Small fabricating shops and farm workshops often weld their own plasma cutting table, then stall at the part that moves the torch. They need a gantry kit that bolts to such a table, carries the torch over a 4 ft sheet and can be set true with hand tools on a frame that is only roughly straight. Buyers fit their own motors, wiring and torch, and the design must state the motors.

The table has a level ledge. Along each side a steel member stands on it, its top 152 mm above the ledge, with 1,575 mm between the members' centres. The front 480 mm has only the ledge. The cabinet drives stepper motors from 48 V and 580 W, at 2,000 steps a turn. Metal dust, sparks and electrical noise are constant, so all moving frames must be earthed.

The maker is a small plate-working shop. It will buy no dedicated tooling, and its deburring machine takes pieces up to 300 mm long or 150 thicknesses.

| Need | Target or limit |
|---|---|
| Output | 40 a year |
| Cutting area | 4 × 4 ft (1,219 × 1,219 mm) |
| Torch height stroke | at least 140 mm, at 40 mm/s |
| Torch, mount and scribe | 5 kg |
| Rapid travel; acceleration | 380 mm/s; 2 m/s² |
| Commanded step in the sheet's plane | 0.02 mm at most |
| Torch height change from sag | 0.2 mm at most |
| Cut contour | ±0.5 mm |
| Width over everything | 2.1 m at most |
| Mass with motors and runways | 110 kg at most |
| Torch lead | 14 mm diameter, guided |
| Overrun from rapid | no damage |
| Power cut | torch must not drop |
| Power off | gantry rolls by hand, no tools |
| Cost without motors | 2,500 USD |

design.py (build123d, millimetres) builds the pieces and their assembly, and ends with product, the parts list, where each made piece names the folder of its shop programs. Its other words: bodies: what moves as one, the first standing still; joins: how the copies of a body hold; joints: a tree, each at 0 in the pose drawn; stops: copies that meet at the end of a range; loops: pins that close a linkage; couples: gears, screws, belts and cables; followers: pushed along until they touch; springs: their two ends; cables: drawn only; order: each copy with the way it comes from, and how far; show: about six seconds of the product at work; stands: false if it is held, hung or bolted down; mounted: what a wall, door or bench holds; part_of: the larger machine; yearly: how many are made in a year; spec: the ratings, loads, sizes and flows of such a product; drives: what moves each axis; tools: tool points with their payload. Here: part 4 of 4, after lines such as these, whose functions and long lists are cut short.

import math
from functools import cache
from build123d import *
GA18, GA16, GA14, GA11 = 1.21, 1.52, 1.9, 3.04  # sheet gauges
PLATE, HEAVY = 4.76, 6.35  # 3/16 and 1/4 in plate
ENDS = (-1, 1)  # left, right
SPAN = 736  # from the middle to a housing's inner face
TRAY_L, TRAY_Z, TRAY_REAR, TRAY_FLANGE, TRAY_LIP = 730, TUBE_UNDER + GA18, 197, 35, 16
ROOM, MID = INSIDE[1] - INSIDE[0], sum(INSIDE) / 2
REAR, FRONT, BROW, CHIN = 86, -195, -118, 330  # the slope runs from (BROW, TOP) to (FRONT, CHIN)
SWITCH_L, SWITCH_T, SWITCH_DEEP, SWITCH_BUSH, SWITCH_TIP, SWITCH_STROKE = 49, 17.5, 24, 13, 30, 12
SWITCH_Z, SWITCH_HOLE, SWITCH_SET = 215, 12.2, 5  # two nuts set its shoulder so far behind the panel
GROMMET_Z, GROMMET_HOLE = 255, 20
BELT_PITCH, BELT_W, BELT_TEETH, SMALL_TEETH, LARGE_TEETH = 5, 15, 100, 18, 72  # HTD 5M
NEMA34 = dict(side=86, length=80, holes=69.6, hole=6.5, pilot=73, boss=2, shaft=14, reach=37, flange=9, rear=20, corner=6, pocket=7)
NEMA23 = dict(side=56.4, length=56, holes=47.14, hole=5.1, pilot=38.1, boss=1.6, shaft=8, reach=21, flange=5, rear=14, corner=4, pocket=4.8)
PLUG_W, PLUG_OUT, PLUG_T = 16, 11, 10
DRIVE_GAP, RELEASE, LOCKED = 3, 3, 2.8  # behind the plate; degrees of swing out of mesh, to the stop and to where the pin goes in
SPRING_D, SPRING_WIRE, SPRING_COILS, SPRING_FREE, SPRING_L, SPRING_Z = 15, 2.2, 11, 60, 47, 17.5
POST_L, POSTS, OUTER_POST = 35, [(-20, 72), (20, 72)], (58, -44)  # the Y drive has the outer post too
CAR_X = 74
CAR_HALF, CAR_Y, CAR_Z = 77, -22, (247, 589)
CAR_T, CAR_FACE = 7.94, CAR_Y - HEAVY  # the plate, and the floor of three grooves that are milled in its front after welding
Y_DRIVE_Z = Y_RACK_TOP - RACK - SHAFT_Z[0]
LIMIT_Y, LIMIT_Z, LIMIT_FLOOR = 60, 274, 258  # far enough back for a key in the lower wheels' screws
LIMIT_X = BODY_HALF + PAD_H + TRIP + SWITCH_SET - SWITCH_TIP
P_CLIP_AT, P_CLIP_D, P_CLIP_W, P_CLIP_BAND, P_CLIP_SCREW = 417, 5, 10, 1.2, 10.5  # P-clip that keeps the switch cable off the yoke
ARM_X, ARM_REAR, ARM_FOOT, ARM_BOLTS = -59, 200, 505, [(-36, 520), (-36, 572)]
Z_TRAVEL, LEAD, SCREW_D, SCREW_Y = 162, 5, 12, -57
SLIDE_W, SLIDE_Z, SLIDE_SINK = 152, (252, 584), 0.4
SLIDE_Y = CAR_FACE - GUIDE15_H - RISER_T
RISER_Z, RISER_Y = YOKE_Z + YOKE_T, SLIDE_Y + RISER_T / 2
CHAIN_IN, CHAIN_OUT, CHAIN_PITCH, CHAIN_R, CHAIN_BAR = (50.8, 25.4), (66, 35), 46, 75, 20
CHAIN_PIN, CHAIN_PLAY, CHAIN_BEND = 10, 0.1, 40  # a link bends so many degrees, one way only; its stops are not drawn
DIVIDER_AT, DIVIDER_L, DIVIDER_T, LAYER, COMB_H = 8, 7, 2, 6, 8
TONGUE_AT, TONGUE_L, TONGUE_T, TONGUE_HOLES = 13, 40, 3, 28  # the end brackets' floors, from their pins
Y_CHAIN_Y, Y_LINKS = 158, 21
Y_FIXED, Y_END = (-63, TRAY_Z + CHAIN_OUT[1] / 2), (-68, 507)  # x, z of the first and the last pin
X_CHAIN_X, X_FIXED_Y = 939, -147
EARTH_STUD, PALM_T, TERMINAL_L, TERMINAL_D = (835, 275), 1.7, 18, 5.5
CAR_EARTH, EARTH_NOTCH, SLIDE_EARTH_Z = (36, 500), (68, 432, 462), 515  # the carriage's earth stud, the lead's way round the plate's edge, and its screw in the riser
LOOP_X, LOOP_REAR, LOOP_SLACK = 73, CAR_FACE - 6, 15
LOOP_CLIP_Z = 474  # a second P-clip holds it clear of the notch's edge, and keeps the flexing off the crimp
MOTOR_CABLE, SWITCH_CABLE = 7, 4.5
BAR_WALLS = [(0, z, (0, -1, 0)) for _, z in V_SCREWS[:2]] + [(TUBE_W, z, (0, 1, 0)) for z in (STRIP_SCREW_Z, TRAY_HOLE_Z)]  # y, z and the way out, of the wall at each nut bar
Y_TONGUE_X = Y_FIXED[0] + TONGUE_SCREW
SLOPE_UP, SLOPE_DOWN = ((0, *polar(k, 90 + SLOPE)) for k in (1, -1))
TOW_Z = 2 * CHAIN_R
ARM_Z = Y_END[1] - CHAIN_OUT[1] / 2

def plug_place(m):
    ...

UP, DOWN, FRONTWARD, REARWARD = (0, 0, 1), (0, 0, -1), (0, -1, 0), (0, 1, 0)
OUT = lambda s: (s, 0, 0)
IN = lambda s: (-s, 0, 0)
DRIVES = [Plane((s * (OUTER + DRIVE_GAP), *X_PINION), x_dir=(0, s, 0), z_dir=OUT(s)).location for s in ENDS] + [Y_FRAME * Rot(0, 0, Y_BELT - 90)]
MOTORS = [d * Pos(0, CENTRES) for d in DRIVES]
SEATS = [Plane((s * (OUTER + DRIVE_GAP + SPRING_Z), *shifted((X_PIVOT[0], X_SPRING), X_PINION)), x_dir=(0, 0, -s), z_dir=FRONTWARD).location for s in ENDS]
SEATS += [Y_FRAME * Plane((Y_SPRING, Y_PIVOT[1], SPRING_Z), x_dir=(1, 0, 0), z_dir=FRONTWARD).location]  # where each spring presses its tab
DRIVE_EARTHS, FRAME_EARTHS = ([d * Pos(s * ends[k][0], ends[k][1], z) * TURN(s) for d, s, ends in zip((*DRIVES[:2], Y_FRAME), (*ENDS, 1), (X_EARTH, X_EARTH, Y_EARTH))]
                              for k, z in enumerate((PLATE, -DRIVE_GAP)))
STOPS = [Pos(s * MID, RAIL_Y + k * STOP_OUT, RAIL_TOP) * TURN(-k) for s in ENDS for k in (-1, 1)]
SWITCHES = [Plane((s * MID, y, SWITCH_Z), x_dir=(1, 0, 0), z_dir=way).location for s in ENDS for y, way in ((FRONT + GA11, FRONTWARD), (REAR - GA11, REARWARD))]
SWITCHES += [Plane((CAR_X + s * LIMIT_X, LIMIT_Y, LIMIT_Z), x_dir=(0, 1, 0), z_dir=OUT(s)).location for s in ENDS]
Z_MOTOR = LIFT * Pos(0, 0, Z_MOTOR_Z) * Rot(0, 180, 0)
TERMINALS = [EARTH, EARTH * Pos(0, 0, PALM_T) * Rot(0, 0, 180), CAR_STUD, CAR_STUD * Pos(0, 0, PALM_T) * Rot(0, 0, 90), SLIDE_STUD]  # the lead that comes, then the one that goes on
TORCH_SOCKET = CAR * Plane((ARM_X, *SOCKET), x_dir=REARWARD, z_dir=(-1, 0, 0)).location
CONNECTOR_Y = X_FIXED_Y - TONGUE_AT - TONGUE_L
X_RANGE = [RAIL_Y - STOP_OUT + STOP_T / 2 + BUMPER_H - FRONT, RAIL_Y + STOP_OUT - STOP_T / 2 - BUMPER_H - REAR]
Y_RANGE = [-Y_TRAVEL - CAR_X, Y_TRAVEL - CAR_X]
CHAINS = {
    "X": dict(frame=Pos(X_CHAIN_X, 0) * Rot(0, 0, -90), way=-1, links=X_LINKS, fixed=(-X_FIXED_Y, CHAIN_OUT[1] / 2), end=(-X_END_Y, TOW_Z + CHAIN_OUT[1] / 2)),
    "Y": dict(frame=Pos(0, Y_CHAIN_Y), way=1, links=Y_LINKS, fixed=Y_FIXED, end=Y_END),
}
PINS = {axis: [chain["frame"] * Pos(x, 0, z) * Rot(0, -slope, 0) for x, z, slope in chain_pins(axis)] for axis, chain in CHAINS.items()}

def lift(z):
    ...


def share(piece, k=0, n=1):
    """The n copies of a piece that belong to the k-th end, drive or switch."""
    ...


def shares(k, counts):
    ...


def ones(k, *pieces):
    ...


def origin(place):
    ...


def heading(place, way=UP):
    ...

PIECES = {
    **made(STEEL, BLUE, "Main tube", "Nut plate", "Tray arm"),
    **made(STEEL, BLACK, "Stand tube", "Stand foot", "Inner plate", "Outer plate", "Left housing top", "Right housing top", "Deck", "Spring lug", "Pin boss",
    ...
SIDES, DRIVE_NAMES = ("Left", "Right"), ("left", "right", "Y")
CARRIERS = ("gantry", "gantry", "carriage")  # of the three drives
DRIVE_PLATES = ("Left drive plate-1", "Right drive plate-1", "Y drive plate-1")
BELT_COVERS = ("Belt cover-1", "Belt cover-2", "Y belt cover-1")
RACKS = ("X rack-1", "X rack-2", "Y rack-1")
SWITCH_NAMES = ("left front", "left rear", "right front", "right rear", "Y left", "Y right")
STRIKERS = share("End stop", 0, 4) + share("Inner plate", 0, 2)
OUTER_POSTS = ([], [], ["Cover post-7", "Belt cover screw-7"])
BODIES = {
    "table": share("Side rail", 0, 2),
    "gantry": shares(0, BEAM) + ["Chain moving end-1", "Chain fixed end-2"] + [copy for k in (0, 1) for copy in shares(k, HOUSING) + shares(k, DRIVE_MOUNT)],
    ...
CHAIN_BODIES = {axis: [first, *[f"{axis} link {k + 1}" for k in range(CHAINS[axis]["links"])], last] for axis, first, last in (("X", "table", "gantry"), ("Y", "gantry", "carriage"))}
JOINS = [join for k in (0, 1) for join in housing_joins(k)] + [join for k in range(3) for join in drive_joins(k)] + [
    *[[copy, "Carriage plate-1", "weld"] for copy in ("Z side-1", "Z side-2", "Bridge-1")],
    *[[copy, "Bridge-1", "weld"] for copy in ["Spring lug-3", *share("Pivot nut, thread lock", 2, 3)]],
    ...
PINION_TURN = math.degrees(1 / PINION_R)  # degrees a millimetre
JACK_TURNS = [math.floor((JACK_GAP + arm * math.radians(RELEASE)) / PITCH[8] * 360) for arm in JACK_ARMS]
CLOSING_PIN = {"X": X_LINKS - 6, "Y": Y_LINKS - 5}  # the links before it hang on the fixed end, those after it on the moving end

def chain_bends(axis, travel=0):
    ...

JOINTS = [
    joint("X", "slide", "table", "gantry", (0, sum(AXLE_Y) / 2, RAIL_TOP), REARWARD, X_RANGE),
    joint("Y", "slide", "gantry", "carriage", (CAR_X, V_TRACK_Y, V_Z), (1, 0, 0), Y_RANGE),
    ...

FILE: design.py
END_STOPS = [
    {"joint": "X", "at": X_RANGE[0], "between": ["Deck-2", "X bumper-3"]},
    {"joint": "X", "at": X_RANGE[1], "between": ["Deck-2", "X bumper-4"]},
    *[{"joint": "Y", "at": Y_RANGE[k], "between": ones(k, "Z side", "Y bumper")} for k in (0, 1)],
    {"joint": "Z", "at": -Z_TRAVEL, "between": ["Nut yoke-1", "Z buffer-1"]},
    {"joint": "Z", "at": 0, "between": ["Z buffer-3", "Screw bearing housing-1"]},
    *[{"joint": f"{name} release", "at": 0, "between": [f"Pinion-{k + 1}", RACKS[k]]} for k, name in enumerate(DRIVE_NAMES)],
    *[{"joint": f"{name} release", "at": RELEASE, "between": [DRIVE_PLATES[k], share("Keeper screw", k, 2)[0]]} for k, name in enumerate(DRIVE_NAMES)],
    *[{"joint": f"{name} jack", "at": 0, "between": ones(k, "Jack nut", "Spring lug")} for k, name in enumerate(DRIVE_NAMES)],
    *[{"joint": f"{name} jack", "at": JACK_TURNS[k], "between": [f"Jack nut-{k + 1}", DRIVE_PLATES[k]]} for k, name in enumerate(DRIVE_NAMES)],
]
COUPLES = [
    *[{"follows": f"{name} pinion", "drive": "XXY"[k], "ratio": (1, 1, -1)[k] * PINION_TURN, "between": [f"Pinion-{k + 1}", RACKS[k]]} for k, name in enumerate(DRIVE_NAMES)],
    *[{"follows": f"{name} rotor", "drive": f"{name} pinion", "ratio": LARGE_TEETH / SMALL_TEETH, "between": ones(k, "Small pulley", "Large pulley"), "belt": f"Timing belt-{k + 1}"} for k, name in enumerate(DRIVE_NAMES)],
    {"follows": "Z screw", "drive": "Z", "ratio": -360 / LEAD, "between": ["Ball screw-1", "Ball nut-1"], "unit": True},
]

# ---------------------------------------------------------------- cables
LEFT, RIGHT = (-1, 0, 0), (1, 0, 0)
# the place of each across the table's chain, and where it rises behind the right housing and runs along the tray
LANES = {"right motor": (-21.3, 126), "left motor": (-13.2, 116), "Z motor": (-5.1, 153.5), "Y motor": (3, 161),
         "right switches": (-22.2, 108), "left switches": (-15.7, 105), "earth": (-9.2, 96), "Y switches": (-2.7, 136), "torch mount": (3.8, 141.5),
         "carriage earth": (None, 147)}
BEND = 25  # radius of the cables' bends
GROMMET_X = {"motor": MID - 3, "switches": MID + 4}
SWITCH_BACK = SWITCH_DEEP + SWITCH_SET + GA11
ARM_WINDOW = (CAR_X + ARM_X + PLATE, ARM_Z + 27)
OVER_GUARD = Y_DRIVE_Z + PLATE + POST_L + 12


def on(body, *points):
    return [[body, [round(v, 2) for v in at], list(way)] for at, way in points]


def cable(name, through):
    return {"d": MOTOR_CABLE if "motor" in name else SWITCH_CABLE, "finish": "green plastic" if "earth" in name else "black rubber", "through": through}


def layer(name):
    return LAYER if "motor" in name else -LAYER


def through_chain(axis, lane, name):
    """Through the middle of each link, so far to the side, in the cable's layer."""
    middles = [pin * Pos(CHAIN_PITCH / 2, lane, layer(name)) for pin in PINS[axis]]
    return [point for body, place in zip(CHAIN_BODIES[axis][1:], middles) for point in on(body, (origin(place), heading(place, RIGHT)))]


def from_connector(name, height):
    """Through the table's chain and up behind the right housing."""
    (lane, y), z = LANES[name], TOW_Z + CHAIN_OUT[1] / 2 + layer(name)
    x = X_CHAIN_X + lane
    return (on("table", ((x, CONNECTOR_Y, CHAIN_OUT[1] / 2 - layer(name)), REARWARD)) + through_chain("X", lane, name)
            + on("gantry", ((x, y + BEND, z), FRONTWARD), ((x, y, z + BEND), UP), ((x, y, height - BEND), UP), ((x - BEND, y, height), LEFT)))


def on_tray(name):
    return TRAY_Z + cable(name, [])["d"] / 2 + 0.2


def to_housing(s, kind):
    name, x = f"{DRIVE_NAMES[s > 0]} {kind}", s * GROMMET_X[kind]
    y, wall = LANES[name][1], ((x, REAR - GA11 - 2, GROMMET_Z), FRONTWARD)
    r = y - REAR - 3
    if s > 0:
        return from_connector(name, GROMMET_Z) + on("gantry", ((x + r, y, GROMMET_Z), LEFT), ((x, y - r, GROMMET_Z), FRONTWARD), wall)
    z = on_tray(name)
    drop = (z - GROMMET_Z) / 2
    return from_connector(name, z) + on("gantry", ((x + drop, y, z), LEFT), ((x, y, z - drop), DOWN), ((x, y - min(r, drop), GROMMET_Z), FRONTWARD), wall)


def x_motor_cable(k):
    s, (plug_x, y, z) = ENDS[k], origin(MOTORS[k] * plug_place(NEMA34) * Pos(0, PLUG_OUT / 2, -PLUG_T / 2))
    x = plug_x - s * BEND
    way = on("gantry", ((x, y + BEND, GROMMET_Z), FRONTWARD), ((x, y, z - 22), UP))
    return cable("motor", to_housing(s, "motor") + way + on(f"{DRIVE_NAMES[k]} drive", ((plug_x, y, z), OUT(s))))


def x_switch_cables(s):
    x, y, inner = s * GROMMET_X["switches"], REAR - GA11 - 18, s * (MID - 17)
    feed = to_housing(s, "switches") + on("gantry", ((x, y, GROMMET_Z - 16), DOWN), ((x, y, SWITCH_Z + SWITCH_T / 2), DOWN))
    link = [(inner, REAR - SWITCH_BACK, SWITCH_Z), (s * (MID - 35), 10, SWITCH_Z + 4), (s * (MID - 35), -120, SWITCH_Z + 4), (inner, FRONT + SWITCH_BACK, SWITCH_Z)]
    return [cable("switches", feed), cable("switches", on("gantry", *[(p, FRONTWARD) for p in link]))]


def to_carriage(name, start=None):
    """Along the tray and through the beam's chain."""
    y, z = LANES[name][1], on_tray(name)
    return ((start or from_connector(name, z)) + on("gantry", ((Y_TONGUE_X + 110, y, z), LEFT), ((Y_TONGUE_X + TONGUE_L / 2, y, Y_FIXED[1] - layer(name)), LEFT))
            + through_chain("Y", y - Y_CHAIN_Y, name) + on("carriage", ((ARM_WINDOW[0], y, ARM_WINDOW[1] + layer(name)), RIGHT)))


def earth_cables():
    """From the connector to the right housing, on to the carriage, and in a hanging U beside the right riser to the slide.
    The U rolls down by half of Z's travel and keeps its radius of 18.5, over 4 diameters of the fine-stranded lead."""
    barrels = [terminal * Pos(TERMINAL_L, 0, TERMINAL_D / 2) for terminal in TERMINALS]
    into, out_of = ([(origin(barrel), heading(barrel, way)) for barrel in barrels] for way in (LEFT, RIGHT))
    name, (x, y, z), side = "carriage earth", into[2][0], CAR_X + LOOP_X
    to_tray = on("gantry", out_of[1], ((MID - 5, 118, EARTH_STUD[1]), (-0.5, 1, 0)), ((SPAN + 5, LANES[name][1], on_tray(name)), LEFT))
    to_stud = on("carriage", ((x - 25, 120, z - 15), (1, -1, 0)), ((x, y + 2 * BEND, z), (0, -1, 0.4)), ((x, y + 15, z + 15), FRONTWARD), into[2])
    r, bend_z = (LOOP_REAR - RISER_Y) / 2, into[4][0][2] - Z_TRAVEL / 2 - LOOP_SLACK
    clipped = CAR_Y + P_CLIP_BAND + P_CLIP_D / 2
    through_notch = [((side, clipped, LOOP_CLIP_Z + k * P_CLIP_W / 2), DOWN) for k in (1, -1)] + [((side, clipped, EARTH_NOTCH[2]), DOWN), ((side, LOOP_REAR, EARTH_NOTCH[1] - 6), DOWN)]
    loop = on("carriage", out_of[3], *through_notch, ((side, LOOP_REAR, bend_z), DOWN), ((side, LOOP_REAR - r, bend_z - r), FRONTWARD), ((side, RISER_Y, bend_z), UP))
    return [cable("earth", from_connector("earth", EARTH_STUD[1]) + on("gantry", into[0])), cable(name, to_carriage(name, to_tray) + to_stud), cable("earth", loop + on("slide", into[4]))]


def drive_earth_cables():
    """A half loop to each drive plate from the frame that carries it; a release moves the plate's end of it by about 3 mm at most."""
    leads = []
    for name, carrier, way, *places in zip(DRIVE_NAMES, CARRIERS, (DOWN, DOWN, REARWARD), FRAME_EARTHS, DRIVE_EARTHS):
        start, end = (place * Pos(TERMINAL_L, 0, TERMINAL_D / 2) for place in places)
        r = math.dist(origin(start), origin(end)) / 2
        middle = [(a + b) / 2 + r * c for a, b, c in zip(origin(start), origin(end), heading(start, RIGHT))]
        leads.append(cable("earth", on(carrier, (origin(start), heading(start, RIGHT)), (middle, way)) + on(f"{name} drive", (origin(end), heading(end, LEFT)))))
    return leads


def carriage_cables():
    plug, z_plug = MOTORS[2] * plug_place(NEMA34) * Pos(0, PLUG_OUT), origin(Z_MOTOR * plug_place(NEMA23) * Pos(0, PLUG_OUT))
    (x, y, z), along, high = origin(plug * Pos(0, BEND)), heading(plug, REARWARD), ARM_WINDOW[1]
    y_motor = on("carriage", ((CAR_X + 25, LANES["Y motor"][1] - 6, OVER_GUARD), RIGHT), ((*origin(plug)[:2], OVER_GUARD), along), ((x, y, OVER_GUARD - BEND), DOWN), ((x, y, z + BEND), DOWN))
    y_motor += on("Y drive", (origin(plug), heading(plug, FRONTWARD)))
    z_motor = on("carriage", ((CAR_X, LANES["Z motor"][1] - 35, high + 15), (0, -1, 0.4)), ((CAR_X, 10, z_plug[2]), FRONTWARD), (z_plug, FRONTWARD))
    gap, back, r = CAR_FACE - P_CLIP_D / 2 - P_CLIP_BAND, LIMIT_X - SWITCH_SET - SWITCH_DEEP, 14  # the switch cable drops between the plate and the yoke
    switches = on("carriage", ((CAR_X - 25, 105, high - 12), (0, -1, -0.3)), ((CAR_X - 15, 55, OVER_GUARD + 3), (0.2, -1, -0.6)), ((CAR_X, gap + r, 450), FRONTWARD),
                  ((CAR_X, gap, 450 - r), DOWN), ((CAR_X, gap, 276 + r), DOWN), ((CAR_X, gap + r, 276), REARWARD), ((CAR_X + BEND, LIMIT_Y - 10, LIMIT_Z), RIGHT), ((CAR_X + back, LIMIT_Y - 10, LIMIT_Z), RIGHT))
    link = on("carriage", *[((CAR_X + s * back, LIMIT_Y + 10, LIMIT_Z), RIGHT) for s in ENDS])
    tail = origin(TORCH_SOCKET * lift(-15))
    torch = on("carriage", ((ARM_WINDOW[0] + 18, tail[1], high + 12), UP), ((tail[0] + 18, tail[1], tail[2] - 18), UP), (tail, LEFT))
    ways = {"Y motor": y_motor, "Z motor": z_motor, "Y switches": switches, "torch mount": torch}
    return [cable(name, to_carriage(name) + way) for name, way in ways.items()] + [cable("switches", link)]


# ---------------------------------------------------------------- order of assembly
def put(copies, way=UP, travel=60):
    return {"put": copies, "from": list(way), "travel": travel}


def put_by(copies, *moves):
    """Several straight moves, from the copy's place outward."""
    return {"put": copies, "path": [[v * travel for v in way] for way, travel in moves]}


def group(name, steps, way=UP, travel=60):
    return [{"group": name, "steps": steps}, put([f"@{name}"], way, travel)]


def stand_steps(k):
    rail = [put(share("Side rail", k)), put(share("X rack", k), DOWN), put(share("X rack screw", k, 7))]
    return [put(share("Stand foot", k, 2)), put(share("Stand tube", k)), put(share("Stand nut bar", k), FRONTWARD, 480),
            *group(f"{SIDES[k]} rail", rail), put(share("Side rail screw", k, 3) + share("Table screw", k, 6))]


def beam_steps():
    rack_steps = [put(["Rack strip-1"]), put(["Y rack-1"], REARWARD), put(share("Y rack screw", 0, 9), FRONTWARD)]
    bars = zip(share("V rail nut bar", 0, 2) + ["Strip nut bar-1", "Tray nut bar-1"], BAR_WALLS)
    return [
        put(["Main tube-1"]), put(["Nut plate-1"], LEFT, 100), put(["Nut plate-2"], RIGHT, 100), put(share("Tray arm", 0, 4), DOWN),
        *[step for k, (bar, (*_, way)) in enumerate(bars) for step in (put([bar], LEFT, 1700), put(share("Nut bar screw, thread lock", k, 2), way))],
        put(["V rail-1"] + share("V rail track", 0, 2), FRONTWARD), put(share("V rail screw", 0, 36), FRONTWARD),
        *group("Y rack", rack_steps, REARWARD), put(share("Strip screw", 0, 8), REARWARD),
        put(["Chain tray-1"], REARWARD), put(["Chain tray-2"], REARWARD), put(share("Tray screw, thread lock", 0, 8), REARWARD, 140),
        put(["Chain fixed end-2"], UP, 100), put(share("Chain anchor screw", 0, 2), UP, 100), put(share("Chain anchor nut", 0, 2), DOWN),
    ]


def switch_steps(k, *moves):
    name, way = f"{SWITCH_NAMES[k]} switch", heading(SWITCHES[k])
    steps = [put(ones(k, "Limit switch", "Switch plunger")), put(share("Switch setting nut", k), way, 30)]
    return [{"group": name, "steps": steps}, put_by([f"@{name}"], *moves), put(share("Switch nut", k), way, 30)]

def carriage_steps():
    block = [put(["Screw bearing housing-1"]), *[put(ones(k, "Screw bearing outer ring", "Screw bearing inner ring")) for k in (0, 1)],
             put(["Bearing cap-1"]), put(share("Cap screw", 0, 3))]
    screw_steps = [
        put(["Ball screw-1", "Ball nut-1"]), put(["End bearing outer ring-1", "End bearing inner ring-1"], DOWN),
        put(["Nut yoke-1"], UP, 100), put(share("Ball nut screw", 0, 4), DOWN, 220), put(share("Z buffer", 1, 2)),
        *group("bearing block", block), put(["Screw collar-1"]), put(["Screw lock nut, thread lock-1"]), put(["Coupling-1"]),
        put(share("Riser", 0, 2)), put(share("Yoke screw", 0, 2), DOWN), put(["Slide earth terminal-1"], RIGHT), put(share("Slide earth screw, thread lock"), RIGHT),
    ]
    limits = [put(["Limit bracket-1"]), *switch_steps(4, (RIGHT, 30), (UP, 50)), *switch_steps(5, (LEFT, 30), (UP, 50))]
    sides = [step for k, s in enumerate(ENDS) for step in group(f"{SIDES[k]} Z side", [put(share("Z side", k)), put(share("Hood clinch nut", k, 2), IN(s))], OUT(s))]
    return [
        put(["Carriage plate-1"]), *sides, *group("bridge", [put(["Bridge-1"]), put(["Spring lug-3"]), put(share("Pivot nut, thread lock", 2, 3), DOWN)], REARWARD),
        put(["Cable clip-1"], FRONTWARD, 80), put(share("Cable clip screw, thread lock"), FRONTWARD, 80),
        put(share("Z rail", 0, 2), FRONTWARD, 80), put(share("Z rail screw", 0, 10), FRONTWARD, 80), put(["Z guide block-1", "Z guide block-3"], UP, 150), put(["Z guide block-2", "Z guide block-4"], UP, 80),
        *group("ball screw", screw_steps, FRONTWARD, 80), put(share("Lift screw", 1, 2), REARWARD),
        *group("sole", [put(["Sole plate-1"]), put(share("Z buffer", 0, 2))], DOWN), put(share("Lift screw", 0, 2), REARWARD),
        put(["Motor shelf-1"], UP, 80), put(share("Lift screw", 2, 2), REARWARD),
        put(ones(0, "Z motor", "Z motor plug", "Z motor shaft", "Z brake"), UP, 90), put(share("Z motor screw", 0, 4), UP, 80),
        put(["Slide plate-1"], FRONTWARD), put(share("Slide screw", 0, 16), FRONTWARD),
        put(["Hood-1"], UP, 150), put(share("Hood screw", 0, 2), LEFT), put(share("Hood screw", 1, 2), RIGHT),
        put(share("Wheel bushing", 0, 2) + share("Eccentric wheel bushing", 0, 2), REARWARD, 140), put(share("V wheel", 0, 4), REARWARD, 140), put(share("Wheel screw", 0, 4), REARWARD, 140),
        *group("Y switches", limits, REARWARD), put(share("Limit bracket screw, thread lock", 0, 2), REARWARD, 120),
        *[put([copy], REARWARD) for copy in shares(0, {"Carriage earth terminal": 2, "Carriage earth washer": 1, "Carriage earth bolt": 1})],
        *[put([copy], REARWARD) for copy in ones(1, "Cable clip", "Cable clip screw, thread lock")],
    ]


def housing_steps(k):
    s, bearings, guides = ENDS[k], share("Carrying bearing", k, 4), share("Guide bearing", k, 8)
    top = [put([f"{SIDES[k]} housing top-1"]), put(share("Housing clinch nut", k, 5), FRONTWARD), put(share("Upper cover clinch nut", k, 2), SLOPE_DOWN)]
    trim = [put(share("Trim bracket", k)), put(share("Trim bracket clinch nut", k, 2), OUT(s)), put(share("Trim screw clinch nut", k), REARWARD)]
    bracket = [put(share("Switch bracket", k)), *[put([nut], IN(side), 30) for nut, side in zip(share("Bracket clinch nut", k, 2), ENDS)],
               put(share("Lower cover clinch nut", k, 2), REARWARD), *switch_steps(2 * k, (REARWARD, 60))]
    return [
        put(share("Outer plate", k)), put(share("Pin boss", k), IN(s)), put(share("Spring lug", k), OUT(s)), put(share("Pivot nut, thread lock", k, 3), IN(s)),
        *group(f"{SIDES[k]} deck", [put(share("Deck", k)), put(share("Guide weld nut", k, 2))], IN(s)), *group(f"{SIDES[k]} top", top, IN(s), 130),
        *group(f"{SIDES[k]} inner plate", [put(share("Inner plate", k)), put(share("Y bumper nut", k), OUT(s))], IN(s)),
        put(share("Short spacer", k, 2), DOWN), put(bearings[::2], DOWN), put(bearings[1::2], DOWN), put(share("Long spacer", k, 2), OUT(s), 100),
        put(share("Axle bolt", k, 2), IN(s), 150), put(share("Axle nut", k, 2), OUT(s)),
        put(shares(k, {"Eccentric": 2, "Guide spacer": 2}), DOWN, 80), put(guides[1::2], DOWN), put(guides[::2], DOWN), put(share("Guide bolt", k, 4), DOWN, 100),
        put_by(share("Guide nut", k, 2), (UP, 12.5), (IN(s), 60)),
        *switch_steps(2 * k + 1, (FRONTWARD, 300)), put(share("Grommet", k), REARWARD, 30), put(share("Y bumper", k), IN(s), 30),
        *group(f"{SIDES[k]} trim", trim, FRONTWARD, 200), put(share("Trim bracket bolt, thread lock", k, 2), IN(s), 30),
        *group(f"{SIDES[k]} switch bracket", bracket, FRONTWARD), put(share("Bracket shim", k, 2), FRONTWARD),
        put(share("Bracket bolt, thread lock", k, 2)[:1], IN(s), 30), put(share("Bracket bolt, thread lock", k, 2)[1:], OUT(s), 30),
    ]


def end_steps(k):
    screws, nuts = share("Trim screw", k, 3), share("Trim nut", k, 3)
    return [*group(f"{SIDES[k]} housing", housing_steps(k), OUT(ENDS[k]), 120), put(share("Beam washer", k, 4)), put(share("Beam bolt", k, 4)),
            put(screws[:1], FRONTWARD, 220), put(nuts[:1], FRONTWARD, 220), put(screws[1:], REARWARD), put(nuts[1:], REARWARD)]


def hold_down_steps(k):
    s = ENDS[k // 2]
    slide, washer, bearing, axle, nut = ones(k, "Hold-down slide", "Hold-down washer", "Hold-down bearing", "Hold-down axle screw", "Hold-down nut")
    steps = [put([slide]), put(share("Slide clinch nut", k, 2), DOWN, 20), put([washer], OUT(s)), put([bearing], OUT(s)), put([axle], OUT(s)), put([nut], IN(s))]
    return [*group(f"hold-down {k + 1}", steps, IN(s), 80), *[put_by([bolt], (UP, 12.5), (IN(s), 80)) for bolt in share("Slide clamp bolt", k, 2)[::-1]]]


def drive_steps(k):
    out, back, side = (heading(DRIVES[k], way) for way in (UP, DOWN, RIGHT))
    rings = [put(ones(2 * k + i, "Hub bearing outer ring", "Hub bearing inner ring"), way) for i, way in enumerate((back, out))]
    clips, spring_way = share("Circlip", k, 2), heading(SEATS[k])
    shaft = [put(share("Pinion shaft", k)), rings[0], put(clips[:1], back)]  # each bearing is pressed on by its inner ring, with the shaft's other end backed
    steps = [
        put([DRIVE_PLATES[k]]), put(share("Pivot bush", k), back),
        put(share("Bearing hub", k), back), put(share("Hub screw", k, 3), out),
        *group(f"{DRIVE_NAMES[k]} shaft", shaft, back, 100), rings[1], put(clips[1:], out), put(share("Shaft key", k, 2), side, 120),
        put(share("Pinion", k), back), put(share("Pinion set screw, thread lock", k), side, 120),
        put(ones(k, "Stepper motor", "Stepper plug", "Stepper shaft"), back), put(share("Motor screw", k, 4), back, 100), put(share("Motor nut", k, 4), out),
        put(share("Motor key", k), side, 120), put(ones(k, "Small pulley", "Large pulley"), out), put(ones(k, "Small pulley set screw, thread lock", "Large pulley set screw, thread lock"), side, 120),
        {"put": share("Timing belt", k), "in_place": "wound"},  # with the motor slid in, it is laid in the small pulley, slipped on the large one, and tensioned
    ]
    washers, screws = share("Pivot washer", k, 3), shares(k, {"Pivot screw": 1, "Keeper screw": 2})
    pivot, *keepers = ([put([washers[i]], out), put([screws[i]], out)] for i in range(3))
    spring = [put(share("Jack nut", k), out), *[put(share(piece, k), spring_way, 200) for piece in ("Mesh spring", "Spring washer", "Spring bolt")], put(share("Spring lock nut", k), REARWARD)]
    earth = [put(ones(k, "Drive earth terminal", "Frame earth terminal"), out), put(ones(k, "Drive earth screw, thread lock", "Frame earth screw, thread lock"), out)]
    cover = [put(share("Cover post", k, 2) + OUTER_POSTS[k][:1], out), put([BELT_COVERS[k]], out), put(share("Belt cover screw", k, 2) + OUTER_POSTS[k][1:], out)]
    return [put(share("Thrust washer", k, 2), out), *group(f"{DRIVE_NAMES[k]} drive", steps, out, 120), *pivot, *spring, *keepers[0], *keepers[1], *earth, *cover]


def cover_steps(k):
    return [put(share("Release pin", k), OUT(ENDS[k])), put(share("Motor cover", k), SLOPE_UP),
            put(share("Upper cover screw", k, 2), SLOPE_UP), put(share("Lower cover screw", k, 2), FRONTWARD)]


def stop_steps(k):
    stop = [put(share("End stop", k)), put(share("X bumper", k), heading(STOPS[k], REARWARD))]
    return [*group(f"stop {k + 1}", stop, heading(STOPS[k], FRONTWARD)), put(share("Stop screw", k, 2), UP, 80)]


ORDER = [
    *stand_steps(0), *stand_steps(1),
    *group("gantry", [*beam_steps(), *group("carriage", carriage_steps(), RIGHT, 850), *end_steps(0), *end_steps(1)], UP, 80),
    *[step for k in range(4) for step in hold_down_steps(k)],
    *[step for k in range(3) for step in drive_steps(k)],
    *[step for k in range(4) for step in stop_steps(k)],
    *group("chain bracket", [put(["Chain bracket-1"]), put(["Torch socket-1"], LEFT), put(["Torch socket nut-1"], RIGHT)], REARWARD, 240),
    put(share("Chain bracket bolt, thread lock", 0, 2), REARWARD, 240),  # these two bolts free the Y belt's cover
    put(["Tow bracket-1"], REARWARD), put(share("Tow bolt, thread lock", 0, 2), REARWARD),
    *[put([copy], REARWARD) for copy in shares(0, {"Earth terminal": 2, "Earth washer": 1, "Earth bolt": 1})],
    put(share("Chain moving end", 0, 2), UP, 120), put(share("Tow screw", 0, 2) + share("Chain end screw", 0, 2), UP, 120),
    put(share("Tow nut", 0, 2), DOWN), put_by(share("Chain end nut", 0, 2), (DOWN, 8), (LEFT, 120)),
    put(["Chain fixed end-1"], RIGHT, 80), put(["Connector-1"], FRONTWARD),
    *[{"put": share(f"{axis} chain link", 0, chain["links"])[k::2], "in_place": "opened"} for axis, chain in CHAINS.items() for k in (0, 1)],  # the cheeks spring over the pins
    *cover_steps(0), *cover_steps(1),
]

RAPID, STRIDE = 423, 2 * CHAIN_PITCH  # mm a second; the travel that rolls a chain on by one link
CUT = [(x * STRIDE, y * STRIDE) for x, y in ((1, -3), (1, 3), (3, 3), (3, -3))]


def rolled(axis, start, end):
    """The axis with the links that enter or leave its chain's loop; those in the loop find their own place."""
    drawn, before, after = (chain_bends(axis, travel) for travel in (0, start, end))
    links = {f"{axis} chain {k}": after[k] - drawn[k] for k in range(len(drawn)) if k != CLOSING_PIN[axis] and min(before[k], after[k]) < 0.75 * CHAIN_BEND}
    return {axis: end, **links}


def run(a, b):
    count = round(max(abs(b[0] - a[0]), abs(b[1] - a[1])) / STRIDE)
    points = [[p + (q - p) * k / count for p, q in zip(a, b)] for k in range(count + 1)]
    return [{"move": {**rolled("X", p[0], q[0]), **rolled("Y", p[1], q[1])}, "seconds": round(STRIDE / RAPID, 2), "steady": True} for p, q in zip(points, points[1:])]


product = {
    "name": "Bolt-on gantry for a CNC plasma table",
    "yearly": 40,
    "part_of": "CNC plasma table",
    "stands": False,
    "mounted": share("Stand foot", 0, 4) + ["Chain fixed end-1", "Connector-1"],  # the buyer's table holds these, and the rails' rear ends by the table screws
    "pieces": PIECES,
    "bodies": BODIES,
    "joins": JOINS,
    "joints": JOINTS,
    "stops": END_STOPS,
    "loops": [{"between": CHAIN_BODIES[axis][k:k + 2], "at": origin(PINS[axis][k]), "axis": heading(PINS[axis][k], REARWARD)} for axis, k in CLOSING_PIN.items()],
    "couples": COUPLES,
    "followers": [{"joint": f"{name} plunger", "between": [f"Switch plunger-{k + 1}", STRIKERS[k]], "toward": 1} for k, name in enumerate(SWITCH_NAMES)],
    "springs": [{"copy": f"Mesh spring-{k + 1}", "from": [f"{name} drive", origin(SEATS[k])], "to": [CARRIERS[k], origin(SEATS[k] * lift(SPRING_L))]} for k, name in enumerate(DRIVE_NAMES)],
    # The kit is sold without motors and wiring; they are drawn as the buyer fits them.
    # Rated: a third of the holding torque is left at speed. Through 4:1 and a pinion of radius 19.05 that is 300 N, through the screw's lead of 5 it is 450 N.
    # Peak of X and Y: the spring's 134 N keeps the pinion in the rack up to that force.
    "drives": [
        {"joint": "X", "by": ["Stepper motor-1", "Stepper shaft-1"], "rated": 300, "peak": 600, "speed": RAPID, "brake": False},
        {"joint": "X", "by": ["Stepper motor-2", "Stepper shaft-2"], "rated": 300, "peak": 600, "speed": RAPID, "brake": False},
        {"joint": "Y", "by": ["Stepper motor-3", "Stepper shaft-3"], "rated": 300, "peak": 350, "speed": RAPID, "brake": False},
        {"joint": "Z", "by": ["Z motor-1", "Z motor shaft-1"], "rated": 450, "peak": 900, "speed": 50, "brake": True},
    ],
    "tools": [{"on": "Slide plate-1", "at": [CAR_X, SLIDE_Y - HEAVY, SLIDE_Z[0] + 40], "payload_kg": 5}],
    # Electrics. The controller's cabinet is left out: all cables end at the keyed connector (32 poles of 10 A, and earth).
    #   48 V, 12 A from the cabinet's supply, through its stop contactor, to four chopper drivers. The stop button there cuts this rail and the torch start.
    #     left X motor, 5.5 A a phase:  driver 1, poles 1-4,   shielded 4 x 1.0 mm2, table chain, tray, left grommet
    #     right X motor, 5.5 A a phase: driver 2, poles 5-8,   shielded 4 x 1.0 mm2, table chain, right grommet
    #     Y motor, 5.5 A a phase:       driver 3, poles 9-12,  shielded 4 x 1.0 mm2, table chain, tray, beam chain
    #     Z motor, 2.8 A a phase:       driver 4, poles 13-16, shielded 6 x 0.5 mm2 with the brake's pair, table chain, tray, beam chain
    #   24 V, 0.5 A from the cabinet's control supply, to three loops of two normally closed switches in series, shielded 2 x 0.34 mm2.
    #     left X home and limit: input 1, poles 17-18;  right X home and limit: input 2, poles 19-20;  Y home and limit: input 3, poles 21-22
    #     floating head and breakaway switch of the buyer's torch mount: inputs 4 and 5, poles 23-26, shielded 4 x 0.34 mm2, both chains, M12 socket on the chain bracket
    #     Z brake, 0.3 A: poles 27-28, in the Z motor's cable; fed through the stop contactor and a relay that closes only once driver 4 holds the motor
    #   Poles 29-30 are spare, and 31-32 take the shields to the cabinet.
    #   Earth, 6 mm2, from the connector's earth contact: table chain, stud on the right housing, beam chain, stud on the carriage plate, P-clip, loop to the right riser. A short lead of the same size bonds each drive plate to its housing or the bridge. All terminals' seats are bare.
    #   Z has no switch of its own. It is run up to its buffers at a third of its current (300 N, 0.7 mm), and the floating head then finds the sheet.
    #   There are no encoders or fans. When the stop contactor drops, the Z brake closes. Until it has, the contactor's break contacts short the Z motor's windings: the loaded slide's 0.055 N m then creeps at 0.5 mm a second.
    #   The ties that hold the cables to the combs at the chains' ends are not drawn
    "cables": [x_motor_cable(0), x_motor_cable(1), *x_switch_cables(-1), *x_switch_cables(1), *carriage_cables(), *earth_cables(), *drive_earth_cables()],
    "order": ORDER,
    "show": [*run((0, 0), CUT[0]), {"move": {"Z": 10 - Z_TRAVEL}, "seconds": 0.8}, *[step for a, b in zip(CUT, CUT[1:] + CUT[:1]) for step in run(a, b)],
             {"move": {"Z": 0}, "seconds": 0.8}, *run(CUT[0], (0, 0))],
    "spec": {"grams": 104400, "volts": 48, "watts": 580},
}
